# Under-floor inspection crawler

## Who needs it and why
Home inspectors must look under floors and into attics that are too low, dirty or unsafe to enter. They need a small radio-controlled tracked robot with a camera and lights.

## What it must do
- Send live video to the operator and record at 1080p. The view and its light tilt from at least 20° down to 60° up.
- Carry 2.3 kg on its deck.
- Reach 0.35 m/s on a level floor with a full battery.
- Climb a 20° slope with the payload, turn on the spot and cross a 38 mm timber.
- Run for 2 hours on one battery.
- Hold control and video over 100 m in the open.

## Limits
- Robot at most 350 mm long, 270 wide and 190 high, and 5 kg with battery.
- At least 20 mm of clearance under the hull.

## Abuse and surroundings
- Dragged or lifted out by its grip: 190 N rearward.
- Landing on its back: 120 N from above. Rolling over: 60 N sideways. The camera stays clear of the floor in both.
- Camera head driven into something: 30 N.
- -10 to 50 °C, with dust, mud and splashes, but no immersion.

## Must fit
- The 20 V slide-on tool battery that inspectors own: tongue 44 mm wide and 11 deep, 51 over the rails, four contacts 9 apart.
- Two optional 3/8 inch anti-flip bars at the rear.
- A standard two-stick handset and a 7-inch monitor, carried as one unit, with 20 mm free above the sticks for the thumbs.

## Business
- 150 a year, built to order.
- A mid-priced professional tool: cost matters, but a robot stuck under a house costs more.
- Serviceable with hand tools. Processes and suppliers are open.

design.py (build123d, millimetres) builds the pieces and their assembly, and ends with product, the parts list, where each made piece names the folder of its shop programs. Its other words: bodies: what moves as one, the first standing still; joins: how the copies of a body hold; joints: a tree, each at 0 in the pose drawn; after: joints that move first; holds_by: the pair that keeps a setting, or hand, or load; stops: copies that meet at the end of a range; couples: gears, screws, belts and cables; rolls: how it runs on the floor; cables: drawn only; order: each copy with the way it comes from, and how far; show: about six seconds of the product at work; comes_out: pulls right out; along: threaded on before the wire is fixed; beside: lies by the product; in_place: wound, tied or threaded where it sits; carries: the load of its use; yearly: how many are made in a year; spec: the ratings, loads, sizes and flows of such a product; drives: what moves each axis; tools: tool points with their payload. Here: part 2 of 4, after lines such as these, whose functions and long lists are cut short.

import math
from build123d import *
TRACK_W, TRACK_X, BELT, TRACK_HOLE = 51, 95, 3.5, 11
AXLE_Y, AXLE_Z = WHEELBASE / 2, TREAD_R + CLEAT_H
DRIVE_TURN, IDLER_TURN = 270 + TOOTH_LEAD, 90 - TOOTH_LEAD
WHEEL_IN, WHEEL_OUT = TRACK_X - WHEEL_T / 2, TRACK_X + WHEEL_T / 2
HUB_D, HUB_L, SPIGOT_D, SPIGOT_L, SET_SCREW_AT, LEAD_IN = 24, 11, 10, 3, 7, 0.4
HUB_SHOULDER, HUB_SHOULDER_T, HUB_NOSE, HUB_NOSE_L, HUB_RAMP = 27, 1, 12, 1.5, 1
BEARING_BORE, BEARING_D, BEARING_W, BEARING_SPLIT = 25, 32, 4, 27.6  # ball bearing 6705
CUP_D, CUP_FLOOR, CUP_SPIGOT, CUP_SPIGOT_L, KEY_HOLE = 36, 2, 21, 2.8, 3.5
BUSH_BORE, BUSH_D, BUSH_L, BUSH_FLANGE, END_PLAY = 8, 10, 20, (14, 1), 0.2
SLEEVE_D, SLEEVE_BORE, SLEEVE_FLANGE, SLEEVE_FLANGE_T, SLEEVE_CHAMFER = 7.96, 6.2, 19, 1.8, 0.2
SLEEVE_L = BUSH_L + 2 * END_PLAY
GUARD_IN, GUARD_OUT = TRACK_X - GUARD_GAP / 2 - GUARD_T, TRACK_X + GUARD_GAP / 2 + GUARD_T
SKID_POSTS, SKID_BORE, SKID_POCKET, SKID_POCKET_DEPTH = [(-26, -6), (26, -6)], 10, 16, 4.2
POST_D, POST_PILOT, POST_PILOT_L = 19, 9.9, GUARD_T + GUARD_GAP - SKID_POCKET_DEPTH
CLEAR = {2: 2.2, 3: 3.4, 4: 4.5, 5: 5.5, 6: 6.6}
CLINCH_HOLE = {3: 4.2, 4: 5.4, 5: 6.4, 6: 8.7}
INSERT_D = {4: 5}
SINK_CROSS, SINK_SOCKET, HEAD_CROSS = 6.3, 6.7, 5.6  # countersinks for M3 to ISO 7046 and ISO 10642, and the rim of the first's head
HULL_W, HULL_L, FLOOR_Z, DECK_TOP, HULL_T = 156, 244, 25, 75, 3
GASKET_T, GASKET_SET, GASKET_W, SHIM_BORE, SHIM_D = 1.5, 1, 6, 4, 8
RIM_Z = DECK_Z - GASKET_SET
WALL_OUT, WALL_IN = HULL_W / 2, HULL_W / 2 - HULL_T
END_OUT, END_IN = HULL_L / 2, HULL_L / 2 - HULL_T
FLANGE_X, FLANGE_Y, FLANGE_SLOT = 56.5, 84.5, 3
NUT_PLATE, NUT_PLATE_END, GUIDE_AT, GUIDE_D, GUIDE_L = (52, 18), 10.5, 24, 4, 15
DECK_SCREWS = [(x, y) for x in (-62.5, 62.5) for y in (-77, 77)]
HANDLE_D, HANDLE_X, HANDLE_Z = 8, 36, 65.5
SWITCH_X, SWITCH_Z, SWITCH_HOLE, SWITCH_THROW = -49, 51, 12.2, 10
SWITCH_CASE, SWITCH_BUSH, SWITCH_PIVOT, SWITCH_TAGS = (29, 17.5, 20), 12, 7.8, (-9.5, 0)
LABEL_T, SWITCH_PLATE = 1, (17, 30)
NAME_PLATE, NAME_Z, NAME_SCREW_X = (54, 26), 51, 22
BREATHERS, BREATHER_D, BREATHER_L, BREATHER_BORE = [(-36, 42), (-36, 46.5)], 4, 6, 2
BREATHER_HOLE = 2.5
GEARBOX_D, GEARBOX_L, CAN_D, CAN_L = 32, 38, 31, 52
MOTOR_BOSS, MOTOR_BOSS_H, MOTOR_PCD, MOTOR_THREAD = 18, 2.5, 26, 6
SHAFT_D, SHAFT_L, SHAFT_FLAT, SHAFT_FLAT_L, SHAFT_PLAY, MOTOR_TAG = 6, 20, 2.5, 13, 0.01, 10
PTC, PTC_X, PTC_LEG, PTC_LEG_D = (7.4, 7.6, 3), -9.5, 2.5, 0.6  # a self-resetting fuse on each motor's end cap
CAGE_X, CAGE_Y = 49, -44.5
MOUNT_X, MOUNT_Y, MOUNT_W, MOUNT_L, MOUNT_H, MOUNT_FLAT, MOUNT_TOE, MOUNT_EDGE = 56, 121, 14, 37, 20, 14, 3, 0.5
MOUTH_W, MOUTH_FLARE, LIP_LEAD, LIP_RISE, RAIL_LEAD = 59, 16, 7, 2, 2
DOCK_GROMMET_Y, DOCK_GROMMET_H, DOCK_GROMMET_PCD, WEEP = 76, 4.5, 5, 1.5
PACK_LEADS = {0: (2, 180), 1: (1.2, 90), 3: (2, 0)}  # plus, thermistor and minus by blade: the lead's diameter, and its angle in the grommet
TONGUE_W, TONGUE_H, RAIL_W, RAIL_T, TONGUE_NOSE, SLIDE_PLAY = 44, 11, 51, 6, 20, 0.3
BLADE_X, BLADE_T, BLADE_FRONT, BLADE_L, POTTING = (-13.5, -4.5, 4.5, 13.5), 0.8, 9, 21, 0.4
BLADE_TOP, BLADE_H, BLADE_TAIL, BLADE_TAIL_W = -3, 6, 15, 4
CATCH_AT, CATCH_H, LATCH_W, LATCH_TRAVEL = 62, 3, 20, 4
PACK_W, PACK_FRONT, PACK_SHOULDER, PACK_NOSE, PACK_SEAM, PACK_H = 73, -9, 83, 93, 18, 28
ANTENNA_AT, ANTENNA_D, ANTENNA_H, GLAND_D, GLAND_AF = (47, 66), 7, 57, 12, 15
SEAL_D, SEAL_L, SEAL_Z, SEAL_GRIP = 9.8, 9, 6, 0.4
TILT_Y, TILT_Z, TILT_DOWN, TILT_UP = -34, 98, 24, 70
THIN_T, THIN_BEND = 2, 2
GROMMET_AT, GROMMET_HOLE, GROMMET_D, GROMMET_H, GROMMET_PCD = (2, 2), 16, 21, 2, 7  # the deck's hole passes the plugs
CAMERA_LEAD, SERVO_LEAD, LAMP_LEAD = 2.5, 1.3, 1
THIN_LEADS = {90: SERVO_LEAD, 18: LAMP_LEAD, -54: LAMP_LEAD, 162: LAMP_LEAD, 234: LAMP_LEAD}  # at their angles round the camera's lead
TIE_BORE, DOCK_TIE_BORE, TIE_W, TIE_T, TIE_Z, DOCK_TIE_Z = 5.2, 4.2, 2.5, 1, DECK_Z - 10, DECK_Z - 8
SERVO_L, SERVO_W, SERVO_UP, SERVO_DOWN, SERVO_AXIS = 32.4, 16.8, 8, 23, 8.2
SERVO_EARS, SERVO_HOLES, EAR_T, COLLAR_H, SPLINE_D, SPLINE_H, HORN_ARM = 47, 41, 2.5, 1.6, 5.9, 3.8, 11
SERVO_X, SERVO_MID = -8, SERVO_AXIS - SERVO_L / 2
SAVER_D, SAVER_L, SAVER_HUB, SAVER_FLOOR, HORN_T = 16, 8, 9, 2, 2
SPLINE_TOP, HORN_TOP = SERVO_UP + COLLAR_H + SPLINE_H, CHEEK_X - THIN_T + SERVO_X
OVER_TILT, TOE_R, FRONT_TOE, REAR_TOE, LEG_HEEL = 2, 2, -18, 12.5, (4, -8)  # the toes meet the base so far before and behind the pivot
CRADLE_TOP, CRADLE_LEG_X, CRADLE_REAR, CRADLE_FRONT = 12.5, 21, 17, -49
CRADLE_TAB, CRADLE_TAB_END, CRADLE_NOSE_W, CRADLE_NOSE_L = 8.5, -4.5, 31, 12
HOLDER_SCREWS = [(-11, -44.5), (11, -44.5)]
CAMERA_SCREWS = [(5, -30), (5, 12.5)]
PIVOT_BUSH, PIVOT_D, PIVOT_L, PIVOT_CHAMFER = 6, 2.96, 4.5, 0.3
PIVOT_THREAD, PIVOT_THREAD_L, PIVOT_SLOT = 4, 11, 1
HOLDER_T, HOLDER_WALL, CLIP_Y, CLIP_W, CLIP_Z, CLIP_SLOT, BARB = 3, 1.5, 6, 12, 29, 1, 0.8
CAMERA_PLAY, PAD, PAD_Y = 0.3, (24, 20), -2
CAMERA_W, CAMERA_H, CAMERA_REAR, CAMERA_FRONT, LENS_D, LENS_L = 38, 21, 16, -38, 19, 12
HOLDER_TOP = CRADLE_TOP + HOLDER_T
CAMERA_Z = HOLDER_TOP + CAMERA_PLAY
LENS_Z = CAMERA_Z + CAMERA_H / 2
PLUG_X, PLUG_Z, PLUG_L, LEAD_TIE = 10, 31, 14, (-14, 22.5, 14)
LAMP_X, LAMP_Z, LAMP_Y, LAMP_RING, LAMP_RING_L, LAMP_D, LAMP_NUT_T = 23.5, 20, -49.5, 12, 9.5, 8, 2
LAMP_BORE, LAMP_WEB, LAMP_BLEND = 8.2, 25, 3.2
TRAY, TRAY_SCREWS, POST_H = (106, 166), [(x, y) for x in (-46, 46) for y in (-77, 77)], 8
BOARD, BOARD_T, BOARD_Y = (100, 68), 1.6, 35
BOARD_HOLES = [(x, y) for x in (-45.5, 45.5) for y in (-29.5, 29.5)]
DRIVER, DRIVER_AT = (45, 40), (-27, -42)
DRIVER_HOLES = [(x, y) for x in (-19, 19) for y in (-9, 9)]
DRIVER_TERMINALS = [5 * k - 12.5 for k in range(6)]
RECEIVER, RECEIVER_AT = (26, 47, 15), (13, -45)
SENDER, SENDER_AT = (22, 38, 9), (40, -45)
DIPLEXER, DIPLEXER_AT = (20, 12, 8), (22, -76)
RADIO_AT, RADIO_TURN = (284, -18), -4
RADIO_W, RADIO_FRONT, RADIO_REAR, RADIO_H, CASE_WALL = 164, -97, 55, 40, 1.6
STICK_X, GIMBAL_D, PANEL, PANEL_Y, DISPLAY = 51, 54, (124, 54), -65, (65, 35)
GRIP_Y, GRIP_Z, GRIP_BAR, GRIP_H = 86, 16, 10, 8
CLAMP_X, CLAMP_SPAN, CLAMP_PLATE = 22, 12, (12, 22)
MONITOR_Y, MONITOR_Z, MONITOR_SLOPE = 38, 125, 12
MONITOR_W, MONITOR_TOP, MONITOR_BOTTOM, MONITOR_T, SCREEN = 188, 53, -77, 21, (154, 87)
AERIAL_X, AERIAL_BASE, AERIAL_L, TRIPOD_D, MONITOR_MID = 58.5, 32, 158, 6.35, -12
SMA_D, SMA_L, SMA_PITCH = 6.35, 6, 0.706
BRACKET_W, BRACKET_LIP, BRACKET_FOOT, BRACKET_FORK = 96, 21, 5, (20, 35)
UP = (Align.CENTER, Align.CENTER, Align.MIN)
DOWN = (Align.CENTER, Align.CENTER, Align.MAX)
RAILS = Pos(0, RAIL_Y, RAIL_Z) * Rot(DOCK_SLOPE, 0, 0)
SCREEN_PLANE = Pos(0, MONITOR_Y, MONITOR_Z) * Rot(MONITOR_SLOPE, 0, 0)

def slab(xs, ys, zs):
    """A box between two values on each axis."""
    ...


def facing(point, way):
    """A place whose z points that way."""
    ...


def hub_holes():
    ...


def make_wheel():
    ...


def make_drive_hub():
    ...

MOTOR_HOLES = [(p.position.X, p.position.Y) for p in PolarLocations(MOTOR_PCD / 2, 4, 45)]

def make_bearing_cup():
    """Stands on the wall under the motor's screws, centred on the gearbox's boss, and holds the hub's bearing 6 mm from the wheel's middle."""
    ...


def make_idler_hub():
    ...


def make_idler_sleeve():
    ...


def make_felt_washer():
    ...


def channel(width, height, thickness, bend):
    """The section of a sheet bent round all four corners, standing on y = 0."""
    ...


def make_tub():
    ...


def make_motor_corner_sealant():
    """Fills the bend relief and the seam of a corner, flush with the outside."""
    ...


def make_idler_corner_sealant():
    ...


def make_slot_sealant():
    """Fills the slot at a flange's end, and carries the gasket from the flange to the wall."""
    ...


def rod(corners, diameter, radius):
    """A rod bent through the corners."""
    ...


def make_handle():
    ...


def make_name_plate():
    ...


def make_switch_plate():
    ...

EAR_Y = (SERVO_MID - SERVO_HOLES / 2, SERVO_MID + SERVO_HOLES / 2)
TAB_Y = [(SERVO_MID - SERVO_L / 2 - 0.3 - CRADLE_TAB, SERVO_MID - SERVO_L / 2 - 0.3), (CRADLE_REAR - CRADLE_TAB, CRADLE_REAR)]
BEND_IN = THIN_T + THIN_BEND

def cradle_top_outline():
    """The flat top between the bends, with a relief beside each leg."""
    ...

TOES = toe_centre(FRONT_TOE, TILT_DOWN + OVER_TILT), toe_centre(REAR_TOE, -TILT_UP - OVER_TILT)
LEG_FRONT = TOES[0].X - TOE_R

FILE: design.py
def leg_outline(top, bore):
    """The leg on the pivot, up to the height top. Its two toes are the end stops of the tilt."""
    front, rear = TOES
    heel = Vector(*LEG_HEEL)
    under = lambda toe, side: toe + (toe - heel).normalized().rotate(Axis.Z, side * math.degrees(math.acos(-TOE_R / (toe - heel).length))) * TOE_R
    with BuildSketch() as outline:
        with BuildLine():
            Polyline(rear + (0, TOE_R), (CRADLE_REAR, rear.Y + TOE_R), (CRADLE_REAR, top), (LEG_FRONT, top), (LEG_FRONT, front.Y))
            TangentArc((LEG_FRONT, front.Y), under(front, 1), tangent=(0, -1))
            Polyline(under(front, 1), heel, under(rear, -1))
            TangentArc(rear + (0, TOE_R), under(rear, -1), tangent=(1, 0))
        make_face()
        fillet(outline.vertices().sort_by_distance(heel)[0], 4 * TOE_R)
        Circle(bore / 2, mode=Mode.SUBTRACT)
    return outline.sketch


def make_cradle():
    width, middle, drop = CRADLE_LEG_X - SERVO_X, (CRADLE_LEG_X + SERVO_X) / 2, 4 * CRADLE_TOP
    with BuildPart() as cradle:
        extrude(Plane.XZ * Pos(middle, CRADLE_TOP - drop) * channel(width, drop, THIN_T, THIN_BEND), -CRADLE_FRONT, both=True)
        with BuildPart(mode=Mode.INTERSECT):
            extrude(Plane.YZ.offset(CRADLE_LEG_X) * leg_outline(CRADLE_TOP, PIVOT_BUSH), BEND_IN + 1, dir=(-1, 0, 0))
            with BuildSketch(Plane.YZ.offset(SERVO_X)) as tabs:  # a tab for each ear of the servo
                for front, rear in TAB_Y:
                    Polygon((front, CRADLE_TAB_END), (rear, CRADLE_TAB_END), (rear, CRADLE_TOP), (front, CRADLE_TOP), align=None)
                fillet(tabs.vertices().group_by(Axis.Y)[0], 1.5)
                with Locations(*[(y, 0) for y in EAR_Y]):
                    Circle(CLEAR[3] / 2, mode=Mode.SUBTRACT)
            extrude(amount=BEND_IN + 1)
        extrude(Plane.XY.offset(CRADLE_TOP) * cradle_top_outline(), -THIN_T)
    return cradle.part


LAMP_BORES = [(-LAMP_X, LAMP_Z), (LAMP_X, LAMP_Z)]
LAMP_HOLDER_HOLES = [(x, HOLDER_TOP, LAMP_Y - y) for x, y in HOLDER_SCREWS]


def lamp_holder_outline():
    ring, web = LAMP_RING / 2, math.radians(LAMP_WEB)
    touch = (LAMP_X + ring * math.sin(web), LAMP_Z - ring * math.cos(web))
    foot = touch[0] - (touch[1] - CRADLE_TOP) / math.tan(web)
    side = [(foot, CRADLE_TOP), touch, (LAMP_X, HOLDER_TOP)]
    with BuildSketch() as outline:
        Polygon(*side, *[(-x, y) for x, y in side[::-1]], align=None)
        with Locations(*LAMP_BORES):
            Circle(ring)
        fillet(outline.vertices().filter_by(lambda v: abs(v.Y - HOLDER_TOP) < 0.01), LAMP_BLEND)
    return outline.sketch


def make_lamp_holder():
    """Aluminium: it leads the lamps' heat into the cradle."""
    with BuildPart() as holder:
        extrude(lamp_holder_outline(), -LAMP_RING_L)
        with Locations(*LAMP_BORES):
            Hole(LAMP_BORE / 2)
        with Locations(*[facing(at, (0, 1, 0)) for at in LAMP_HOLDER_HOLES]):
            Hole(CLEAR[3] / 2)
    return holder.part


def make_camera_holder():
    inside = CAMERA_W / 2 + CAMERA_PLAY
    outside, nose = inside + HOLDER_WALL, LAMP_Y + LAMP_RING_L + END_PLAY
    with BuildPart() as holder:
        add(slab((0, outside), (CAMERA_FRONT + 6, CAMERA_REAR + 2), (CRADLE_TOP, CAMERA_Z + 4)))
        add(slab((0, inside - 2), (nose, CAMERA_REAR), (CRADLE_TOP, HOLDER_TOP)))
        add(slab((LENS_D / 2 + 1, inside - 2), (nose, CAMERA_FRONT - CAMERA_PLAY), (CRADLE_TOP, CAMERA_Z + 3)))  # front stop
        add(slab((0, inside), (CAMERA_FRONT, CAMERA_REAR + CAMERA_PLAY), (HOLDER_TOP, CLIP_Z)), mode=Mode.SUBTRACT)
        add(slab((0, PAD[0] / 2 + CAMERA_PLAY), (PAD_Y - PAD[1] / 2 - CAMERA_PLAY, PAD_Y + PAD[1] / 2 + CAMERA_PLAY), (CAMERA_Z - GASKET_SET, HOLDER_TOP)), mode=Mode.SUBTRACT)
        add(slab((inside, outside), (CLIP_Y - CLIP_W / 2 - CLIP_SLOT, CLIP_Y + CLIP_W / 2 + CLIP_SLOT), (HOLDER_TOP, CLIP_Z)), mode=Mode.SUBTRACT)
        with BuildSketch(Plane.XZ.offset(-CLIP_Y)):  # the clip bends from the floor, by 1%; its barb has a lead-in
            Polygon((inside, HOLDER_TOP), (outside, HOLDER_TOP), (outside, CLIP_Z + 3), (inside + 0.3, CLIP_Z + 3), (CAMERA_W / 2 - BARB, CLIP_Z + 0.6), (CAMERA_W / 2 - BARB, CLIP_Z), (inside, CLIP_Z), align=None)
        extrude(amount=CLIP_W / 2, both=True)
        mirror(about=Plane.YZ)
        with Locations(*[(x, y, HOLDER_TOP) for x, y in CAMERA_SCREWS]):
            CounterSinkHole(CLEAR[3] / 2, SINK_SOCKET / 2, HOLDER_T, 90)
    return holder.part


def pad_outline():
    with BuildSketch() as outline:
        RectangleRounded(*PAD, 2)
    return outline.sketch


def make_camera_pad():
    """Cut from the gasket's foam; it presses the camera up against the barbs."""
    with BuildPart() as pad:
        extrude(pad_outline(), GASKET_T)
    return pad.part


def make_pivot_screw():
    with BuildPart() as screw:
        Cylinder(PIVOT_THREAD / 2, PIVOT_THREAD_L, align=DOWN)
        Cylinder(PIVOT_D / 2, PIVOT_L, align=UP)
        ends = screw.edges().group_by(Axis.Z)
        chamfer(ends[0] + ends[-1], PIVOT_CHAMFER)
        with Locations((0, 0, -PIVOT_THREAD_L)):
            Box(5, PIVOT_SLOT, PIVOT_SLOT, align=UP, mode=Mode.SUBTRACT)
    return screw.part


# ---------------------------------------------------------------- electronics

BOARD_POSTS = [(x, BOARD_Y + y) for x, y in BOARD_HOLES]
DRIVER_POSTS = [(DRIVER_AT[0] + x, DRIVER_AT[1] + y) for x, y in DRIVER_HOLES]


def tray_outline():
    with BuildSketch() as outline:
        RectangleRounded(*TRAY, 4)
        with Locations(*TRAY_SCREWS):
            Circle(CLEAR[3] / 2, mode=Mode.SUBTRACT)
        with Locations(*BOARD_POSTS, *DRIVER_POSTS):
            Circle(CLINCH_HOLE[3] / 2, mode=Mode.SUBTRACT)
    return outline.sketch


def make_electronics_plate():
    with BuildPart() as plate:
        extrude(tray_outline(), THIN_T)
    return plate.part


def make_power_board():
    with BuildPart() as board:
        with BuildSketch():
            Rectangle(*BOARD)
            with Locations(*BOARD_HOLES):
                Circle(3.2 / 2, mode=Mode.SUBTRACT)
        extrude(amount=BOARD_T)
    return board.part


# ---------------------------------------------------------------- monitor bracket

CLAMP_SCREWS = [(x, GRIP_Z + side * CLAMP_SPAN / 2) for x in (-CLAMP_X, CLAMP_X) for side in (-1, 1)]


def bracket_corners():
    """The corners of the bracket's underside, from the lip's edge to the foot, across the radio."""
    at = lambda y, z: (SCREEN_PLANE * Pos(0, y, z)).position
    under = -MONITOR_T - THIN_T
    edge, heel = at(MONITOR_BOTTOM - THIN_T, under + BRACKET_LIP), at(MONITOR_BOTTOM - THIN_T, under)
    knee = heel.Z + (GRIP_Y - heel.Y) * math.tan(math.radians(MONITOR_SLOPE))
    return [(edge.Y, edge.Z), (heel.Y, heel.Z), (GRIP_Y, knee), (GRIP_Y, BRACKET_FOOT)]


def make_monitor_bracket():
    edge, heel, knee, foot = [Vector(*p) for p in bracket_corners()]
    back, out = (knee - heel).normalized() * THIN_T, (edge - heel).normalized() * THIN_T
    over_knee = knee + Vector(THIN_T, THIN_T * math.tan(math.radians(45 + MONITOR_SLOPE / 2)))
    with BuildPart() as bracket:
        with BuildSketch(Plane.YZ) as section:
            Polygon(edge, heel, knee, foot, foot + Vector(THIN_T, 0), over_knee, heel + back + out, edge + back, align=None)
            for corner, radius in ((heel, BEND_IN), (heel + back + out, THIN_BEND), (over_knee, BEND_IN), (knee, THIN_BEND)):
                fillet(section.vertices().sort_by_distance(corner)[0], radius)
        extrude(amount=BRACKET_W / 2, both=True)
        lip = SCREEN_PLANE * facing((0, MONITOR_BOTTOM, 0), (0, -1, 0))
        with BuildSketch(Plane(lip)):
            with Locations((0, MONITOR_MID)):
                Circle(CLEAR[6] / 2)
            with Locations(*[(x, BRACKET_LIP - MONITOR_T - THIN_T) for x in (-BRACKET_W / 2, BRACKET_W / 2)]):
                RegularPolygon(BRACKET_LIP / 2, 4)
        extrude(amount=THIN_T, mode=Mode.SUBTRACT)
        with BuildSketch(Plane.XZ.offset(-GRIP_Y)):  # the foot straddles the radio's aerial
            with Locations((0, BRACKET_FOOT)):
                SlotOverall(2 * BRACKET_FORK[1], BRACKET_FORK[0], rotation=90)
            with Locations(*CLAMP_SCREWS):
                Circle(CLEAR[3] / 2)
        extrude(amount=-THIN_T, mode=Mode.SUBTRACT)
    return bracket.part


def clamp_plate_outline():
    with BuildSketch() as outline:
        RectangleRounded(*CLAMP_PLATE, 2)
    return outline.sketch


def make_clamp_plate():
    with BuildPart() as plate:
        extrude(clamp_plate_outline(), -HULL_T)
        with Locations((0, -CLAMP_SPAN / 2), (0, CLAMP_SPAN / 2)):
            Hole(3 / 2)
    return plate.part


# ---------------------------------------------------------------- bought units

def make_gearbox():
    with BuildPart() as box:
        Cylinder(GEARBOX_D / 2, GEARBOX_L, align=DOWN)
        chamfer(box.edges(), 0.4)
        with BuildSketch(Plane.XY.offset(-8), Plane.XY.offset(3 - GEARBOX_L)):  # joints of front cover, ring gear and motor flange
            Circle(GEARBOX_D / 2)
            Circle(GEARBOX_D / 2 - 0.4, mode=Mode.SUBTRACT)
        extrude(amount=0.5, mode=Mode.SUBTRACT)
        Cylinder(MOTOR_BOSS / 2, MOTOR_BOSS_H, align=UP)
        chamfer(box.edges().group_by(Axis.Z)[-1], LEAD_IN)
        with Locations(*MOTOR_HOLES):
            Hole(3 / 2, MOTOR_THREAD)
        Cylinder(SHAFT_D / 2 + 0.02, 20, mode=Mode.SUBTRACT)
    return box.part


def make_motor():
    with BuildPart() as motor:
        with Locations((0, 0, -GEARBOX_L)):
            Cylinder(CAN_D / 2, CAN_L, align=DOWN)
        fillet(motor.edges().group_by(Axis.Z)[0], 1)
        with Locations((0, 0, -GEARBOX_L - CAN_L)):
            Cylinder(5, 2.5, align=DOWN)
            with Locations((0, -MOTOR_TAG), (0, MOTOR_TAG)):
                Box(3, 0.5, 6, align=DOWN)
        with Locations(*[Rot(0, 0, a) * Pos(CAN_D / 2, 0, 12 - GEARBOX_L - CAN_L) for a in (45, 135, 225, 315)]):
            Box(3, 8, 4, mode=Mode.SUBTRACT)  # vents over the brushes
    return motor.part


def make_motor_fuse():
    """One leg is soldered to the motor's tag, and the red lead to the other."""
    level = -PTC[2] / 2
    with BuildPart() as fuse:
        with Locations((PTC_X, 0)):
            Box(*PTC, align=DOWN)
        fillet(fuse.edges().filter_by(Axis.Z), 1)
        add(rod([(PTC_X + PTC_LEG, 0, level), (PTC_X + PTC_LEG, MOTOR_TAG, level), (-1.5, MOTOR_TAG, level)], PTC_LEG_D, 1))
        add(rod([(PTC_X - PTC_LEG, 0, level), (PTC_X - PTC_LEG, MOTOR_TAG - 3, level), (PTC_X - PTC_LEG, MOTOR_TAG - 3, -6)], PTC_LEG_D, 1))
    return fuse.part


def make_motor_shaft():
    with BuildPart() as shaft:
        with Locations((0, 0, SHAFT_L)):
            Cylinder(SHAFT_D / 2 - SHAFT_PLAY, SHAFT_L + 9.9, align=DOWN)
        chamfer(shaft.edges().group_by(Axis.Z)[-1], LEAD_IN)
        add(slab((SHAFT_FLAT - SHAFT_PLAY, SHAFT_D), (-SHAFT_D, SHAFT_D), (SHAFT_L - SHAFT_FLAT_L, SHAFT_L)), mode=Mode.SUBTRACT)
    return shaft.part


def make_servo_case():
    with BuildPart() as case:
        with BuildSketch(Plane.XY.offset(-SERVO_DOWN)):
            with Locations((SERVO_MID, 0)):
                RectangleRounded(SERVO_L, SERVO_W, 1)
        extrude(amount=SERVO_DOWN + SERVO_UP)
        with BuildSketch():
            with Locations((SERVO_MID, 0)):
                RectangleRounded(SERVO_EARS, SERVO_W - 2, 2)
            with Locations(*[(x, 0) for x in EAR_Y]):
                Circle(CLEAR[3] / 2, mode=Mode.SUBTRACT)
        extrude(amount=EAR_T)
        with Locations((0, 0, SERVO_UP), (-7, 0, SERVO_UP)):
            Cylinder(5.5, COLLAR_H, align=UP)
        with Locations((0, 0, SERVO_UP + COLLAR_H)):
            Hole(SPLINE_D / 2 + 0.05, 6)
    return case.part


def make_servo_output():
    with BuildPart() as output:
        with Locations((0, 0, SPLINE_TOP)):
            Cylinder(SPLINE_D / 2, SPLINE_H + 5.9, align=DOWN)  # 25-tooth spline
            Hole(3 / 2, 6)
    return output.part


def make_saver_hub():
    with BuildPart() as hub:
        with Locations((0, 0, HORN_TOP - SAVER_L)):
            Cylinder(SAVER_HUB / 2, SAVER_L - END_PLAY, align=UP)
        with Locations((0, 0, SPLINE_TOP)):
            Cylinder(SPLINE_D / 2, SPLINE_H, align=DOWN, mode=Mode.SUBTRACT)
        with Locations((0, 0, HORN_TOP)):
            CounterBoreHole(3.2 / 2, 6.2 / 2, HORN_TOP - SPLINE_TOP - SAVER_FLOOR)
    return hub.part


def make_servo_horn():
    """The saver's outer part, with its cam and spring inside. Only its two arms are screwed to the cheek."""
    with BuildPart() as horn:
        with BuildSketch(Plane.XY.offset(HORN_TOP)):
            SlotCenterToCenter(2 * HORN_ARM, 6)
        extrude(amount=-HORN_T)
        with Locations((0, 0, HORN_TOP)):
            Cylinder(SAVER_D / 2, SAVER_L, align=DOWN)
        Hole(SAVER_HUB / 2)
        with Locations((-HORN_ARM, 0), (HORN_ARM, 0)):
            Hole(CLEAR[2] / 2)
    return horn.part


def make_camera():
    top = CAMERA_Z + CAMERA_H
    with BuildPart() as camera:
        with BuildSketch(Plane.XY.offset(CAMERA_Z)):
            with Locations((0, (CAMERA_FRONT + CAMERA_REAR) / 2)):
                RectangleRounded(CAMERA_W, CAMERA_REAR - CAMERA_FRONT, 5)
        extrude(amount=CAMERA_H)
        chamfer(camera.edges().filter_by(Axis.Z, reverse=True), 1)
        with BuildSketch(Plane.XY.offset(LENS_Z)):  # the seam between the shells
            with Locations((0, (CAMERA_FRONT + CAMERA_REAR) / 2)):
                RectangleRounded(CAMERA_W + 1, CAMERA_REAR - CAMERA_FRONT + 1, 5.5)
                RectangleRounded(CAMERA_W - 0.6, CAMERA_REAR - CAMERA_FRONT - 0.6, 4.7, mode=Mode.SUBTRACT)
        extrude(amount=0.4, mode=Mode.SUBTRACT)
        with Locations(*[(side * (LENS_D / 2 + 2.5), CAMERA_FRONT, LENS_Z + 4) for side in (-1, 1)]):
            Box(4, 1.2, 6, mode=Mode.SUBTRACT)  # a window each side of the lens
        with Locations(facing((0, CAMERA_FRONT, LENS_Z), (0, -1, 0))):
            Cylinder(LENS_D / 2, LENS_L / 2, align=UP)
            Cone(LENS_D / 2 - 1, LENS_D / 2 - 0.3, LENS_L, align=UP)
            with Locations((0, 0, LENS_L)):  # the hood, cut back at its corners
                Cylinder(LENS_D / 2 - 2, 4, align=DOWN, mode=Mode.SUBTRACT)
                with PolarLocations(LENS_D / 2 - 1, 4, 45):
                    Box(5, 5, 4, mode=Mode.SUBTRACT)
        with BuildSketch(Plane.XY.offset(top)):  # two buttons and a sight line
            for y, size in ((CAMERA_REAR - 9, 8.5), (CAMERA_REAR - 19, 6)):
                with Locations((0, y)):
                    Circle(size / 2)
                    Circle(size / 2 - 0.6, mode=Mode.SUBTRACT)
            with Locations((0, CAMERA_FRONT + 15)):
                Rectangle(0.9, 30)
        extrude(amount=-0.6, mode=Mode.SUBTRACT)
        for side in (-1, 1):  # grooves for the holder's clips
            add(slab((side * (CAMERA_W / 2 - BARB - 0.2), side * CAMERA_W), (CLIP_Y - CLIP_W / 2 - CLIP_SLOT, CLIP_Y + CLIP_W / 2 + CLIP_SLOT), (CLIP_Z, CLIP_Z + 3)), mode=Mode.SUBTRACT)
        with Locations(*[facing((side * CAMERA_W / 2, CAMERA_FRONT + 19, LENS_Z + 5), (side, 0, 0)) for side in (-1, 1)]):
            with GridLocations(2, 2, 7, 3):  # a grille in each side
                Hole(0.5, 0.6)
        with Locations((CAMERA_W / 2, CAMERA_REAR - 7, LENS_Z + 5.5)):
            Box(1.2, 2, 8, mode=Mode.SUBTRACT)  # the slot by the left rear corner
        with Locations((PLUG_X, CAMERA_REAR, PLUG_Z)):
            Box(6.9, 10, 1.9, mode=Mode.SUBTRACT)  # micro USB socket
        with Locations((-4, CAMERA_REAR, PLUG_Z)):
            Box(12, 2, 1.2, mode=Mode.SUBTRACT)  # card slot
        with Locations((0, CAMERA_REAR, CAMERA_Z + 7.5)):
            Box(26, 0.8, 9, mode=Mode.SUBTRACT)  # battery door
    return camera.part


def make_dome(diameter, rim, rise):
    with BuildPart() as lens:
        with BuildSketch(Plane.XZ):
            with BuildLine():
                Polyline((0, rim + rise), (0, 0), (diameter / 2, 0), (diameter / 2, rim))
                TangentArc((0, rim + rise), (diameter / 2, rim), tangent=(1, 0))
            make_face()
        revolve(axis=Axis.Z)
    return lens.part


def make_camera_plug():
    with BuildPart() as plug:
        with Locations((0, PLUG_L / 2, 0)):
            Box(9, PLUG_L, 7)
        fillet(plug.edges(), 1.2)
        Box(6.94, 10, 1.94)
        with Locations(facing((0, PLUG_L - 3.5, 0), (-1, 0, 0))):
            Cone(3, 2.2, 13, align=UP)  # the lead leaves sideways, through a ribbed relief
            with Locations(*[(0, 0, z) for z in (7.5, 9.5, 11.5)]):
                add(make_ring(3.4, 7, 0.8), mode=Mode.SUBTRACT)
    return plug.part


def make_lamp():
    with BuildPart() as lamp:
        Cylinder(LAMP_RING / 2 - 0.2, 2.5, align=UP)
        chamfer(lamp.edges().group_by(Axis.Z)[-1], 0.5)
        Cylinder(LAMP_D / 2, LAMP_RING_L + LAMP_NUT_T + 0.2, align=DOWN)
    return lamp.part


def pack_plan(grow=0.0):
    half, nose = PACK_W / 2 + grow, PACK_NOSE + grow
    side = [(15, PACK_FRONT - 4 - grow), (19, PACK_FRONT - grow), (half, PACK_FRONT - grow), (half, PACK_SHOULDER), (half - 7, PACK_SHOULDER + 2), (half - 9, nose - 3), (18, nose)]
    with BuildSketch() as plan:
        Polygon(*side, *[(-x, y) for x, y in side[::-1]], align=None)
        fillet(plan.vertices().filter_by(lambda v: abs(abs(v.X) - half) < 0.01), 4)
    return plan.sketch


def make_battery_case():
    with BuildPart() as case:
        extrude(Plane.XY.offset(PACK_SEAM) * pack_plan(), PACK_H - PACK_SEAM)
        with BuildSketch(Plane.XZ) as section:
            with Locations((0, PACK_H / 2)):
                Rectangle(PACK_W + 0.2, PACK_H)
            fillet(section.vertices().group_by(Axis.Y)[-1], 6)
        extrude(amount=PACK_NOSE + 5, both=True, mode=Mode.INTERSECT)
        with BuildSketch(Plane.YZ):
            Polygon((PACK_FRONT - 5, PACK_H - 7), (PACK_FRONT + 4, PACK_H), (PACK_FRONT - 5, PACK_H), align=None)
        extrude(amount=PACK_W, both=True, mode=Mode.SUBTRACT)
        with BuildSketch(Plane.XY.offset(PACK_H)):  # the label's recess, and flutes before and behind it
            with Locations((0, 31)):
                RectangleRounded(57, 48, 2)
            for y, length in ((0.5, 9), (77, 40)):
                with Locations((0, y)):
                    with GridLocations(5.8, 1, 10, 1):
                        Rectangle(2, length)
            with Locations((-29.7, 36), (29.7, 36)):  # the groove along each shoulder
                Rectangle(1, 80)
        extrude(amount=-1, mode=Mode.SUBTRACT)
        with Locations((0, 68, PACK_H)):
            Box(43, 11, 10, mode=Mode.SUBTRACT)  # finger grip
        with Locations(*[(x, y, PACK_H) for x in (-19.5, 19.5) for y in (PACK_FRONT + 4, PACK_NOSE - 6)]):
            Cylinder(3.3, 8, mode=Mode.SUBTRACT)
            with Locations((0, 0, -4)):  # the case screws
                Cylinder(2.3, 2, align=UP)
                with Locations((0, 0, 2)):
                    Hole(1, 1.2)
        add(slab((-14, 14), (PACK_FRONT - 4, PACK_FRONT), (PACK_SEAM - 4, PACK_SEAM)))  # charge gauge
        with Locations(*[(x, PACK_FRONT - 4, PACK_SEAM) for x in (-10, -5, 0)]):
            Box(3.5, 1, 1.5, mode=Mode.SUBTRACT)
        with Locations((8, PACK_FRONT - 4, PACK_SEAM)):
            Box(8, 1, 5)
    return case.part


def make_battery_cover():
    with BuildPart() as cover:
        extrude(Plane.XY.offset(SLIDE_PLAY) * pack_plan(0.8), PACK_SEAM - SLIDE_PLAY)
        with BuildSketch(Plane.YZ):
            Polygon((PACK_FRONT - 5, 0), (PACK_FRONT + 12, 0), (PACK_FRONT - 5, PACK_SEAM - 7), align=None)
        extrude(amount=PACK_W, both=True, mode=Mode.SUBTRACT)
        add(slab((-14, 14), (PACK_FRONT - 5, PACK_FRONT), (PACK_SEAM - 4, PACK_SEAM)), mode=Mode.SUBTRACT)
        for width, nose, tail, height in ((TONGUE_W, TONGUE_NOSE, PACK_SHOULDER, TONGUE_H + 1), (RAIL_W, TONGUE_NOSE + 2, CATCH_AT + 6, RAIL_T)):
            with BuildSketch(Plane.XY.offset(-TONGUE_H)) as slide:  # the tongue and its rails, chamfered where they lead
                with Locations((0, (nose + tail) / 2)):
                    Rectangle(width, tail - nose)
                chamfer(slide.vertices().group_by(Axis.Y)[0], RAIL_LEAD)
            extrude(amount=height)
        with Locations(*[(x, 0, 0) for x in BLADE_X]):  # spring contacts grip the blades
            add(slab((-BLADE_T / 2, BLADE_T / 2), (TONGUE_NOSE, BLADE_FRONT + BLADE_L + 2), (BLADE_TOP - BLADE_H - 0.6, BLADE_TOP + 0.6)), mode=Mode.SUBTRACT)
        with BuildSketch(Plane.XY.offset(BLADE_TOP + 0.6)):  # each slot has a flared mouth
            with Locations(*[(x, TONGUE_NOSE) for x in BLADE_X]):
                Polygon((-1.5, 0), (1.5, 0), (0, 2 * RAIL_LEAD), align=None)
        extrude(amount=-BLADE_H - 1.2, mode=Mode.SUBTRACT)
        add(slab((-LATCH_W / 2 - 0.2, LATCH_W / 2 + 0.2), (CATCH_AT - 9.2, PACK_SHOULDER), (-TONGUE_H, -TONGUE_H + 4 + LATCH_TRAVEL)), mode=Mode.SUBTRACT)
    return cover.part

def make_battery_latch():
    face, back = -TONGUE_H, 4 - TONGUE_H
    with BuildPart() as latch:
        with BuildSketch(Plane.YZ):  # the hook with its lead-in, the bar and the thumb button
            Polygon((CATCH_AT - 9, back), (CATCH_AT - 9, face), (CATCH_AT - 2.5, face - SLIDE_PLAY - CATCH_H), (CATCH_AT - 0.2, face - SLIDE_PLAY - CATCH_H), (CATCH_AT - 0.2, face),
                    (PACK_NOSE - 5, face), (PACK_NOSE - 1, back + 3), (PACK_SHOULDER + 0.2, back + 3), (PACK_SHOULDER + 0.2, back), align=None)
        extrude(amount=LATCH_W / 2, both=True)
    return latch.part


def hexagon(flats, height):
    """A hexagon with turned corners, standing on z = 0, its flats across x."""
    with BuildPart() as prism:
        Cylinder(0.59 * flats, height, align=UP)
        chamfer(prism.edges().filter_by(GeomType.CIRCLE), min(0.08 * flats, height / 4))
        with BuildSketch():
            RegularPolygon(flats / 2, 6, major_radius=False, rotation=30)
        extrude(amount=height, mode=Mode.INTERSECT)
    return prism.part


def make_gland():
    with BuildPart() as gland:
        with Locations((0, 0, 14)):
            Cylinder(GLAND_AF / 2 - 0.3, 10)
        fillet(gland.edges().group_by(Axis.Z)[-1], 3.2)
        Cylinder(GLAND_D / 2, 18)
        add(hexagon(GLAND_AF, 4))
        with Locations((0, 0, 5)):
            add(hexagon(GLAND_AF, 8))
        Hole(ANTENNA_D / 2 + 0.2)
        with Locations((0, 0, SEAL_Z)):
            Cylinder(SEAL_D / 2, SEAL_L, align=UP, mode=Mode.SUBTRACT)
    return gland.part


def make_breather():
    with BuildPart() as breather:
        Cylinder(BREATHER_D / 2, BREATHER_L, align=UP)
        Cylinder(BREATHER_HOLE / 2, HULL_T, align=DOWN)
        with Locations((0, 0, -HULL_T)):  # the barb is pushed through the wall
            Cone(BREATHER_HOLE / 2 - 0.3, BREATHER_HOLE / 2 + 0.4, 2, align=DOWN)
        with Locations((0, 0, BREATHER_L)):  # its membrane lies on the step
            CounterBoreHole(BREATHER_BORE / 4, BREATHER_BORE / 2, BREATHER_L - 1)
    return breather.part


def make_antenna():
    with BuildPart() as antenna:
        with Locations((0, 0, ANTENNA_H)):
            Cylinder(ANTENNA_D / 2, ANTENNA_H + 6, align=DOWN)
        fillet(antenna.edges().group_by(Axis.Z)[-1], 3)
        with Locations((0, 0, ANTENNA_H - 9), (0, 0, ANTENNA_H - 11)):
            Torus(ANTENNA_D / 2 + 0.1, 0.4, mode=Mode.SUBTRACT)
        with Locations((0, 0, -6)):
            Cylinder(2.5, 5, align=DOWN)  # coaxial socket
    return antenna.part


def make_switch():
    with BuildPart() as switch:
        Box(*SWITCH_CASE, align=DOWN)
        chamfer(switch.edges().group_by(Axis.Z)[0], 1)
        Cylinder(6, SWITCH_BUSH, align=UP)
        chamfer(switch.edges().group_by(Axis.Z)[-1], 0.8)
        with Locations((0, 0, 3)):
            Cylinder(4.35, SWITCH_BUSH, align=UP, mode=Mode.SUBTRACT)
        with Locations(*[(x, 0, -SWITCH_CASE[2]) for x in SWITCH_TAGS]):
            Box(0.8, 6.3, 8, align=DOWN)
    return switch.part


def make_switch_lever():
    with BuildPart() as lever:
        Sphere(4.3)
        Cone(1.6, 2.3, 19, align=UP)
        with Locations((0, 0, 19)):
            Sphere(2.35)
    return lever.part


def make_motor_driver():
    with BuildPart() as driver:
        Box(*DRIVER, BOARD_T, align=UP)
        with Locations(*DRIVER_HOLES):
            Hole(3.2 / 2)
        with Locations((0, 0, BOARD_T)):
            with Locations((0, -16)):
                Box(30, 7, 10, align=UP)  # terminals of the two motors and the supply
            with Locations((8, 16.5)):
                Box(14, 6, 8, align=UP)  # terminals of the pulses
            with Locations((-12, 15.5), (-4.5, 15.5)):
                Cylinder(3.2, 10, align=UP)
        with Locations(*[(x, -16, BOARD_T + 10) for x in DRIVER_TERMINALS]):
            Hole(1.5, 2)
    return driver.part


def make_driver_sink():
    with BuildPart() as sink:
        Box(29, 21, 11, align=UP)
        with Locations((0, 0, 3)):
            with GridLocations(4, 1, 7, 1):
                Box(2.6, 21, 8, align=UP, mode=Mode.SUBTRACT)
    return sink.part


def make_receiver():
    width, length, height = RECEIVER
    with BuildPart() as receiver:
        Box(width, length, height, align=UP)
        fillet(receiver.edges().filter_by(Axis.Z), 2)
        add(slab((2 - width / 2, width / 2 - 2), (length / 2 - 6, length / 2), (4, height - 3)), mode=Mode.SUBTRACT)
        with Locations(*[(2.54 * (k - 3), length / 2 - 3, height / 2 + 0.5 + 2.54 * row) for k in range(7) for row in (-1, 0, 1)]):
            Box(0.64, 6, 0.64)
    return receiver.part


def make_video_transmitter():
    width, length, height = SENDER
    with BuildPart() as sender:
        Box(width, length, height, align=UP)
        with Locations((0, -2, height - 3)):
            with GridLocations(3.5, 1, 5, 1):
                Box(2, length - 12, 3, align=UP, mode=Mode.SUBTRACT)
        with Locations((5, length / 2 - 4, height)):
            Cylinder(SMA_D / 2, SMA_L, align=UP)  # SMA socket
    return sender.part


def make_diplexer():
    width, length, height = DIPLEXER
    with BuildPart() as diplexer:
        Box(width, length, height, align=UP)
        with Locations(facing((-width / 2, 0, height / 2), (-1, 0, 0)), facing((width / 2, 0, height / 2), (1, 0, 0)), (width / 4, 0, height)):
            Cylinder(1.8, 3, align=UP)  # MMCX sockets: receiver, antenna, transmitter
    return diplexer.part


def octagon(width, front, rear, corner):
    with BuildSketch() as outline:
        with Locations((0, (front + rear) / 2)):
            Rectangle(width, rear - front)
        chamfer(outline.vertices(), corner)
    return outline.sketch


KEYS = [(side * STICK_X, PANEL_Y + y) for side in (-1, 1) for y in (10, 20)]
POWER_SLIDE, STRAP_EYE = (STICK_X, PANEL_Y - 12), (0, -7)
CROSS_TRIMS, LONG_TRIMS = [(-STICK_X, -32), (STICK_X, -32)], [(-17, -2), (17, -2)]
KNOBS, TOGGLES = [(-16, 38), (16, 38)], [(x, 38) for x in (-64, -47, 47, 64)]


def control_stems():
    with BuildSketch() as stems:
        with Locations(*KEYS, POWER_SLIDE, *CROSS_TRIMS, *LONG_TRIMS, *KNOBS, *TOGGLES, (STRAP_EYE[0], STRAP_EYE[1] + 7)):
            Circle(1.5)
    return stems.sketch


def make_radio_case():
    def shell(wall):
        rows = ((wall, 10, 14), (18, 0, 0), (RADIO_H - 8, 0, 0), (RADIO_H - wall, 7, 2))
        return [Plane.XY.offset(z) * octagon(RADIO_W - 2 * (inset + wall), RADIO_FRONT + chin + wall, RADIO_REAR - inset - wall, 17 - inset / 2) for z, inset, chin in rows]

    with BuildPart() as radio:
        loft(shell(0), ruled=True)
        loft(shell(CASE_WALL), ruled=True, mode=Mode.SUBTRACT)
        with BuildSketch(Plane.XY.offset(RADIO_H / 2)):  # the seam between front and back
            add(octagon(RADIO_W + 2, RADIO_FRONT - 1, RADIO_REAR + 1, 17))
            add(octagon(RADIO_W - 1, RADIO_FRONT + 0.5, RADIO_REAR - 0.5, 16.7), mode=Mode.SUBTRACT)
        extrude(amount=0.6, mode=Mode.SUBTRACT)
        with BuildSketch(Plane.XY.offset(RADIO_H)):  # the seams round the side grips
            Polygon((76, -15), (68, -27), (68, -72), (76, -81), (76, -80), (68.7, -71.7), (68.7, -27.2), (76, -16.2), align=None)
            mirror(about=Plane.YZ)
        extrude(amount=-0.6, mode=Mode.SUBTRACT)
        with Locations((-STICK_X, 0, RADIO_H), (STICK_X, 0, RADIO_H)):  # the gimbals
            with Locations((0, 0, 2)):
                Cone(GIMBAL_D / 2 + 1, GIMBAL_D / 2 - 0.5, 5, align=DOWN)
                Cone(GIMBAL_D / 2 - 5, GIMBAL_D / 2 - 2.5, 3, align=DOWN, mode=Mode.SUBTRACT)
            with Locations((0, 0, -2)):
                Box(36, 28, 6, align=DOWN)
            Box(33, 25, 6.5, align=DOWN, mode=Mode.SUBTRACT)
            with Locations((0, 0, -5)):
                Cylinder(4, 33, rotation=(0, 90, 0))
                Sphere(9, arc_size1=0, align=UP)
            with Locations((0, 0, 1)):
                Cylinder(2, 5, align=UP, mode=Mode.SUBTRACT)
        with BuildSketch(Plane.XY.offset(RADIO_H)):  # the rim of the display panel, the middle plate and the knobs' plinth
            add(octagon(PANEL[0] + 6, PANEL_Y - PANEL[1] / 2 - 2, PANEL_Y + PANEL[1] / 2 + 2, 9))
            add(octagon(PANEL[0], PANEL_Y - PANEL[1] / 2, PANEL_Y + PANEL[1] / 2, 8), mode=Mode.SUBTRACT)
            Polygon((-30, -30), (-16, -30), (-11, -24), (11, -24), (16, -30), (30, -30), (21, -14), (21, 14), (-21, 14), (-21, -14), align=None)
            add(octagon(54, 20, 47, 6))
        extrude(amount=1.5)
        with BuildSketch(Plane.XY.offset(RADIO_H + 1.5)):  # the gable under the strap eye
            Polygon((-12, -22), (12, -22), (0, -17), align=None)
        extrude(amount=1)
        with Locations((-46, PANEL_Y - 14, RADIO_H)):
            Cylinder(6.5, 3, align=UP)
            Cylinder(3, 4.5, align=UP)  # bind key
        with Locations(*[(x, RADIO_FRONT - 0.5, 26) for x in (-51, 51)]):
            Box(9, 4, 16)
            with Locations((0, -2, 0)):
                Box(6, 2, 13, mode=Mode.SUBTRACT)
        with BuildSketch(Plane.XY.offset(GRIP_Z)):  # carrying handle
            Polygon((-54, RADIO_REAR - 1), (-42, RADIO_REAR - 1), (-36, GRIP_Y - GRIP_BAR), (36, GRIP_Y - GRIP_BAR), (42, RADIO_REAR - 1), (54, RADIO_REAR - 1), (43, GRIP_Y), (-43, GRIP_Y), align=None)
        extrude(amount=GRIP_H / 2, both=True)
        with Locations(facing((0, RADIO_REAR - 1, GRIP_Z + 11), (0, 1, 0))):
            Cone(6, 4.5, 36, align=UP)  # aerial
        extrude(Plane.XY.offset(RADIO_H) * control_stems(), 2, both=True, mode=Mode.SUBTRACT)
    return radio.part


def make_radio_panel():
    with BuildPart() as panel:
        with BuildSketch():
            add(octagon(PANEL[0], PANEL_Y - PANEL[1] / 2, PANEL_Y + PANEL[1] / 2, 8))
            with Locations((0, PANEL_Y + 1)):
                Rectangle(*DISPLAY, mode=Mode.SUBTRACT)
            with Locations((-46, PANEL_Y - 14)):
                Circle(6.5, mode=Mode.SUBTRACT)
            add(control_stems(), mode=Mode.SUBTRACT)
        extrude(amount=1)
    return panel.part


def make_pane(width, height, thickness):
    with BuildPart() as pane:
        Box(width, height, thickness, align=UP)
    return pane.part


def make_radio_controls():
    """Keys, power slide, trims, strap eye, knobs and toggles, on their board under the face."""
    with BuildPart() as controls:
        with BuildSketch(Plane.XY.offset(-CASE_WALL)):
            add(octagon(RADIO_W - 18, RADIO_FRONT + 10, RADIO_REAR - 9, 13.5))
            with Locations((-STICK_X, 0), (STICK_X, 0)):
                Circle(GIMBAL_D / 2 + 2, mode=Mode.SUBTRACT)
        extrude(amount=-1)
        extrude(control_stems(), CASE_WALL, both=True)
        with BuildSketch(Plane.XY.offset(1)):
            for x, y in KEYS:
                with Locations((x, y)):
                    lean = math.copysign(1, x)
                    Polygon((lean + 4, 2), (lean - 4, 2), (-lean - 4, -2), (4 - lean, -2), align=None)
            with Locations(POWER_SLIDE):
                RectangleRounded(9, 16, 1)
        extrude(amount=2)
        with Locations(*CROSS_TRIMS):
            Box(10, 3.5, 2.5, align=UP)
        with Locations((0, 0, 1.5)):
            with Locations(*LONG_TRIMS):
                Box(3.5, 10, 2.5, align=UP)
            with Locations(STRAP_EYE):
                Box(9, 18, 6, align=UP)
                Box(6, 9, 6, align=UP, mode=Mode.SUBTRACT)
            with Locations(*KNOBS):
                Cylinder(6.5, 10, align=UP)
        with Locations(*TOGGLES):
            Cylinder(4, 3, align=UP)
            Cone(1.4, 2, 18, align=UP)
    return controls.part


def make_radio_stick():
    with BuildPart() as stick:
        Cylinder(2, 12, align=UP)
        with Locations((0, 0, 11)):
            Cylinder(4, 15, align=UP)
        chamfer(stick.edges().group_by(Axis.Z)[-1], 1)
    return stick.part


def make_monitor():
    def shell(wall, skin):
        rows = ((wall - MONITOR_T, 4, 0), (6 - MONITOR_T, 0, 0), (-6, 0, 0), (-skin, 5.5, 4.5))
        faces = []
        for z, inset, chin in rows:
            with BuildSketch(Plane.XY.offset(z)) as row:
                with Locations((0, (MONITOR_TOP + MONITOR_BOTTOM + chin) / 2)):
                    RectangleRounded(MONITOR_W - 2 * (inset + wall), MONITOR_TOP - MONITOR_BOTTOM - chin - 2 * (inset + wall), 9 - inset - wall)
            faces.append(row.sketch)
        return faces

    with BuildPart() as monitor:
        loft(shell(0, 0), ruled=True)
        loft(shell(CASE_WALL, CASE_WALL), ruled=True, mode=Mode.SUBTRACT)
        with BuildSketch(Plane.XY.offset(-7)):  # the seam between bezel and back
            with Locations((0, (MONITOR_TOP + MONITOR_BOTTOM) / 2)):
                Rectangle(MONITOR_W + 2, MONITOR_TOP - MONITOR_BOTTOM + 2)
                RectangleRounded(MONITOR_W - 1, MONITOR_TOP - MONITOR_BOTTOM - 1, 8.5, mode=Mode.SUBTRACT)
        extrude(amount=0.5, mode=Mode.SUBTRACT)
        for y, size in ((-38, 6), (-27, 1.5), (-18, 3.5)):  # charging socket, reset hole and jack
            with Locations(facing((MONITOR_W / 2, y, MONITOR_MID + 1), (1, 0, 0))):
                Hole(size / 2, 1.2)
        Box(SCREEN[0] + 3, SCREEN[1] + 3, 4.5, align=DOWN)
        Box(*SCREEN, 3.5, align=DOWN, mode=Mode.SUBTRACT)
        with BuildSketch():  # the line round the screen, the step over the keys, and slots for the sun hood
            RectangleRounded(SCREEN[0] + 7, SCREEN[1] + 7, 3)
            RectangleRounded(SCREEN[0] + 5.6, SCREEN[1] + 5.6, 2.5, mode=Mode.SUBTRACT)
            Polygon((-90, -65), (-41, -65), (-34, -56), (90, -56), (90, -55.2), (-34.4, -55.2), (-41.4, -64.2), (-90, -64.2), align=None)
            with Locations((-85.3, -33), (85.3, -33)):
                Rectangle(2.2, 10)
            with Locations((77, -61.5)):  # the pilot light
                SlotOverall(3, 1.5)
        extrude(amount=-0.8, mode=Mode.SUBTRACT)
        with BuildSketch():
            with Locations(*[(17.6 * k - 23, -61.5) for k in range(6)]):
                RectangleRounded(12, 5, 1.5)
        extrude(amount=1.5)
        with Locations(facing((0, MONITOR_BOTTOM, MONITOR_MID), (0, -1, 0))):
            Cylinder(5.5, 9, align=DOWN)
            Hole(TRIPOD_D / 2, 7.5)  # 1/4-20 UNC tripod socket
        with Locations(*[facing((x, MONITOR_TOP, MONITOR_MID), (0, 1, 0)) for x in (-AERIAL_X, AERIAL_X)]):
            Cylinder(SMA_D / 2, SMA_L, align=UP)  # SMA sockets, 1/4-36 UNS
    return monitor.part


def make_aerial_base():
    with BuildPart() as base:
        Cylinder(5, 10, align=UP)
        with PolarLocations(5, 18):  # the knurled nut
            Box(0.6, 0.7, 8, align=UP, mode=Mode.SUBTRACT)
        Cylinder(4.4, AERIAL_BASE, align=UP)
        Cylinder(SMA_D / 2, SMA_L + 1, align=UP, mode=Mode.SUBTRACT)
        with Locations((0, 0, AERIAL_BASE)):
            Sphere(5, mode=Mode.SUBTRACT)
    return base.part


def make_aerial():
    with BuildPart() as whip:
        with BuildSketch(Plane.XZ):
            with BuildLine():
                CenterArc((0, 0), 5, -90, 130)
                Polyline((5 * math.cos(math.radians(40)), 5 * math.sin(math.radians(40))), (5, 10), (5, 45), (3.4, AERIAL_L - 3.4))
                RadiusArc((3.4, AERIAL_L - 3.4), (0, AERIAL_L), -3.4)
                Line((0, AERIAL_L), (0, -5))
            make_face()
        revolve(axis=Axis.Z)
    return whip.part


# ---------------------------------------------------------------- standard parts

def socket(flats, top, depth):
    with BuildSketch(Plane.XY.offset(top)) as key:
        RegularPolygon(flats / 2, 6, major_radius=False)
    return extrude(key.sketch, -depth, mode=Mode.PRIVATE)


def shank(d, length):
    with BuildPart() as pin:
        Cylinder(d / 2, length, align=DOWN)
        chamfer(pin.edges().group_by(Axis.Z)[0], 0.1 * d)
    return pin.part


def make_button_screw(d, length):
    head, high = 1.9 * d, 0.55 * d
    with BuildPart() as screw:
        with BuildSketch(Plane.XZ):
            with BuildLine():
                Polyline((0.4 * d, high), (0, high), (0, 0), (head / 2, 0), (head / 2, 0.15 * high))
                RadiusArc((head / 2, 0.15 * high), (0.4 * d, high), -d)
            make_face()
        revolve(axis=Axis.Z)
        add(shank(d, length))
        add(socket(0.64 * d, high, 0.35 * d), mode=Mode.SUBTRACT)
    return screw.part


def make_cap_screw(d, length):
    head, key = {2: (3.8, 1.5), 5: (8.5, 4), 6: (10, 5)}[d]
    with BuildPart() as screw:
        Cylinder(head / 2, d, align=UP)
        chamfer(screw.edges().group_by(Axis.Z)[-1], 0.08 * d)
        if d > 4:
            with PolarLocations(head / 2, 30, 6):  # the head's knurl
                Box(0.25, 0.35, 0.85 * d, align=UP, mode=Mode.SUBTRACT)
        add(shank(d, length))
        add(socket(key, d, 0.55 * d), mode=Mode.SUBTRACT)
    return screw.part


def make_countersunk_screw(length, sink):
    """M3, with a hexagon socket or a cross recess."""
    with BuildPart() as screw:
        Cone(1.5, sink / 2, sink / 2 - 1.5, align=DOWN)
        add(shank(3, length))
        if sink == SINK_SOCKET:
            add(socket(2, 0, 1.3), mode=Mode.SUBTRACT)
        else:
            Cylinder(HEAD_CROSS / 2, 2 * length, mode=Mode.INTERSECT)
            with PolarLocations(0, 2, angular_range=180):
                Box(3, 0.7, 1.2, align=DOWN, mode=Mode.SUBTRACT)
    return screw.part


def make_set_screw(d, length):
    with BuildPart() as screw:
        add(shank(d, length))
        add(socket(d / 2, 0, length / 3), mode=Mode.SUBTRACT)
    return screw.part


def make_hexagon_bolt(d, length):
    with BuildPart() as bolt:
        add(hexagon(10, 4))
        add(shank(d, length))
    return bolt.part


def make_nut(d, flats, height, nylon=0.0):
    with BuildPart() as nut:
        add(hexagon(flats, height))
        if nylon:
            with Locations((0, 0, height)):
                Cone(0.47 * flats, 0.4 * flats, nylon, align=UP)
        Hole(d / 2)
    return nut.part


def make_ring(bore, outside, height):
    with BuildPart() as ring:
        Cylinder(outside / 2, height, align=UP)
        Hole(bore / 2)
    return ring.part


def make_bush(bore, outside, length, flange=0.0, flange_t=0.0):
    with BuildPart() as bush:
        with Locations((0, 0, flange_t)):
            Cylinder(outside / 2, length, align=DOWN)
        if flange:
            Cylinder(flange / 2, flange_t, align=UP)
        Hole(bore / 2)
        rims = bush.edges().filter_by(GeomType.CIRCLE).group_by(Axis.Z)
        chamfer(rims[0] + rims[-1], 0.2)
    return bush.part


def make_clinch_nut(d):
    body, height = {3: (6.3, 1.5), 4: (7.9, 2), 5: (8.7, 2), 6: (11, 4)}[d]
    with BuildPart() as nut:
        Cylinder(body / 2, height, align=UP)
        Cylinder(CLINCH_HOLE[d] / 2, 0.9, align=DOWN)
        Hole(d / 2)
    return nut.part


def make_stud(d, length):
    with BuildPart() as stud:
        Cylinder(d / 2, length, align=UP)
        chamfer(stud.edges().group_by(Axis.Z)[-1], 0.12 * d)
    return stud.part


def make_insert(d, length):
    with BuildPart() as insert:
        Cylinder(INSERT_D[d] / 2, length, align=DOWN)
        Hole(d / 2)
    return insert.part


def make_standoff(length):
    with BuildPart() as standoff:
        add(hexagon(5.5, length))
        Hole(3 / 2)
    return standoff.part


def polar(angle, radius):
    return radius * math.cos(math.radians(angle)), radius * math.sin(math.radians(angle))


def grommet(head, holes):
    """A hole for each lead."""
    with BuildPart() as plug:
        Cylinder(GROMMET_D / 2, head, align=UP)
        fillet(plug.edges().group_by(Axis.Z)[-1], 0.8)
        Cylinder(GROMMET_HOLE / 2, HULL_T, align=DOWN)
        with Locations((0, 0, -HULL_T)):  # the tapered lip is pushed through the deck
            Cone(GROMMET_HOLE / 2 - 0.8, GROMMET_HOLE / 2 + 0.8, 3, align=DOWN)
        for at, size in holes:
            with Locations(at):
                Hole(size / 2)
    return plug.part


def make_grommet():
    return grommet(GROMMET_H, [((0, 0), CAMERA_LEAD), *[(polar(angle, GROMMET_PCD / 2), size) for angle, size in THIN_LEADS.items()]])


def make_dock_grommet():
    """Its head stands above the floor of the dock's well."""
    return grommet(DOCK_GROMMET_H, [(polar(angle, DOCK_GROMMET_PCD / 2), size) for size, angle in PACK_LEADS.values()])


def make_cable_tie(bore):
    with BuildPart() as tie:
        add(make_ring(bore, bore + 2 * TIE_T, TIE_W))
        with Locations((-bore / 2 - TIE_T / 2, 0, TIE_W)):
            Box(4, 4.5, 4.5, align=(Align.MAX, Align.CENTER, Align.MAX))
    return tie.part


# ---------------------------------------------------------------- places

X, Y, Z = Vector(1, 0, 0), Vector(0, 1, 0), Vector(0, 0, 1)
LEFT, RIGHT, REAR, FRONT, ABOVE, BELOW = (1, 0, 0), (-1, 0, 0), (0, 1, 0), (0, -1, 0), (0, 0, 1), (0, 0, -1)
ON_DECK = Pos(0, 0, DECK_TOP)
PACK = ON_DECK * RAILS
CRADLE = Pos(0, TILT_Y, TILT_Z) * Rot(TILT_DOWN, 0, 0)
SWITCH = Plane((SWITCH_X, END_IN, SWITCH_Z), x_dir=ABOVE, z_dir=REAR).location
RADIO = Pos(*RADIO_AT, 0) * Rot(0, 0, RADIO_TURN)
MONITOR = RADIO * SCREEN_PLANE
SLEEVE_X = WALL_OUT + SLEEVE_FLANGE_T
WHEEL_SCREW_X = WHEEL_OUT + (SINK_CROSS - HEAD_CROSS) / 2
WASHER_T, GUIDE_WASHER_T, SKID_WASHER_T = 1.6, 0.8, 1
BEARING_X, SKID_WASHER_X = WHEEL_IN - HUB_SHOULDER_T - BEARING_W, GUARD_IN + POST_PILOT_L
AERIAL_WAYS = ((-0.74, 0.67, 0), (0.26, 0.88, 0.39))


def both_sides(x, y=0.0, turn=0.0, then=(Location(),)):
    """Places on the left side that face outward, then the same turned end for end on the right."""
    return [Rot(0, 0, side) * facing((x, y, AXLE_Z), LEFT) * Rot(0, 0, turn) * place for side in (0, 180) for place in then]


def spots(points, flip=False):
    return [Pos(*point) * Rot(180 * flip, 0, 0) for point in points]


def at_height(points, z, way=ABOVE):
    return [facing((x, y, z), way) for x, y in points]


def put(piece, places):
    return [place * piece for place in places]


if __name__ == "__main__":
    flip, guide = spots([(0, 0)], True), spots([(GUIDE_AT, 0)])
    wheel, washer, clinch, post = make_wheel(), make_ring(6.4, 12, WASHER_T), make_clinch_nut(3), make_ring(3, CLINCH_HOLE[3], POST_H)
    wheel_screw, guard_screw = make_countersunk_screw(12, SINK_CROSS), make_countersunk_screw(6, SINK_CROSS)
    m3x6, m3x8, m4x10, lock_nut = make_button_screw(3, 6), make_button_screw(3, 8), make_button_screw(4, 10), make_nut(4, 7, 3.2, 1.8)
    end_for_end = [Rot(0, 0, turn) for turn in (0, 180)]
    tracks = [facing((x, 0, AXLE_Z), LEFT) for x in (TRACK_X, -TRACK_X)]
    hub_screws = hub_holes().local_locations
    servo = facing((SERVO_X, 0, 0), RIGHT)
    pivot = Pos(0, TILT_Y, TILT_Z)
    lamps = [CRADLE * facing((x, LAMP_Y, LAMP_Z), FRONT) for x in (LAMP_X, -LAMP_X)]
    cage = [ON_DECK * Pos(x, CAGE_Y, 0) for x in (CAGE_X, -CAGE_X)]
    mounts = [ON_DECK * Pos(x, MOUNT_Y, 0) for x in (MOUNT_X, -MOUNT_X)]
    assembly = Compound(children=[
        Location() * make_tub(),  # Tub-1
        *put(clinch, at_height(DECK_SCREWS, RIM_Z - HULL_T, BELOW)),  # Clinch nut
        *put(make_clinch_nut(5), both_sides(WALL_IN, then=spots(SKID_POSTS, True))),  # Skid nut
        *put(post, at_height(TRAY_SCREWS, FLOOR_Z)),  # Clinch standoff
        *put(make_motor_corner_sealant(), end_for_end),  # Motor corner sealant
        *put(make_idler_corner_sealant(), end_for_end),  # Idler corner sealant
        *put(make_slot_sealant(), [turn * Pos(0, end * (FLANGE_Y + FLANGE_SLOT / 2), 0) for turn in end_for_end for end in (-1, 1)]),  # Slot sealant
        Pos(0, END_OUT, HANDLE_Z) * make_handle(),  # Handle-1
        *put(m4x10, [facing((x, END_IN, HANDLE_Z), FRONT) for x in (HANDLE_X, -HANDLE_X)]),  # Handle screw
        facing((0, END_OUT, NAME_Z), REAR) * make_name_plate(),  # Name plate-1
        *put(make_button_screw(2.5, 4), [facing((x, END_OUT + LABEL_T, NAME_Z), REAR) for x in (NAME_SCREW_X, -NAME_SCREW_X)]),  # Name plate screw
        *put(make_breather(), [facing((x, END_OUT, z), REAR) for x, z in BREATHERS]),  # Breather
        SWITCH * make_switch(),  # Main switch-1
        SWITCH * Pos(0, 0, SWITCH_PIVOT) * Rot(0, -SWITCH_THROW, 0) * make_switch_lever(),  # Switch lever-1
        facing((SWITCH_X, END_OUT, SWITCH_Z), REAR) * make_switch_plate(),  # Switch plate-1
        facing((SWITCH_X, END_OUT + LABEL_T, SWITCH_Z), REAR) * make_nut(12, 14, 2.5),  # Switch nut-1
        *put(make_gearbox(), both_sides(WALL_IN, AXLE_Y)),  # Gearbox
        *put(make_motor(), both_sides(WALL_IN, AXLE_Y)),  # Motor
        *put(make_motor_fuse(), both_sides(WALL_IN - GEARBOX_L - CAN_L, AXLE_Y)),  # Motor fuse
        *put(make_motor_shaft(), both_sides(WALL_IN, AXLE_Y, DRIVE_TURN)),  # Motor shaft
        *put(make_bearing_cup(), both_sides(WALL_OUT, AXLE_Y)),  # Bearing cup
        *put(make_button_screw(3, 10), both_sides(WALL_OUT + CUP_FLOOR, AXLE_Y, then=spots(MOTOR_HOLES))),  # Motor screw
        *put(make_felt_washer(), both_sides(WALL_IN + MOTOR_BOSS_H, AXLE_Y)),  # Felt washer
        *put(make_drive_hub(), both_sides(WHEEL_IN, AXLE_Y, DRIVE_TURN)),  # Drive hub
        *put(make_ring(BEARING_BORE, BEARING_SPLIT, BEARING_W), both_sides(BEARING_X, AXLE_Y)),  # Bearing inner ring
        *put(make_ring(BEARING_SPLIT + 0.04, BEARING_D, BEARING_W), both_sides(BEARING_X, AXLE_Y)),  # Bearing outer ring
        *put(make_set_screw(3, 8), both_sides(WHEEL_IN - SET_SCREW_AT, AXLE_Y, DRIVE_TURN, [facing((SHAFT_FLAT - SHAFT_PLAY + 8, 0, 0), LEFT)])),  # Set screw
        *put(wheel, both_sides(WHEEL_OUT, AXLE_Y, DRIVE_TURN) + both_sides(WHEEL_OUT, -AXLE_Y, IDLER_TURN)),  # Wheel
        *put(wheel_screw, both_sides(WHEEL_SCREW_X, AXLE_Y, DRIVE_TURN, hub_screws) + both_sides(WHEEL_SCREW_X, -AXLE_Y, IDLER_TURN, hub_screws)),  # Wheel screw
        *put(make_idler_sleeve(), both_sides(SLEEVE_X, -AXLE_Y)),  # Idler sleeve
        *put(make_bush(BUSH_BORE, BUSH_D, BUSH_L, *BUSH_FLANGE), both_sides(WHEEL_IN - HUB_L, -AXLE_Y, then=flip)),  # Idler bush
        *put(make_idler_hub(), both_sides(WHEEL_IN, -AXLE_Y, IDLER_TURN)),  # Idler hub
        *put(washer, both_sides(SLEEVE_X + SLEEVE_L, -AXLE_Y)),  # Axle washer
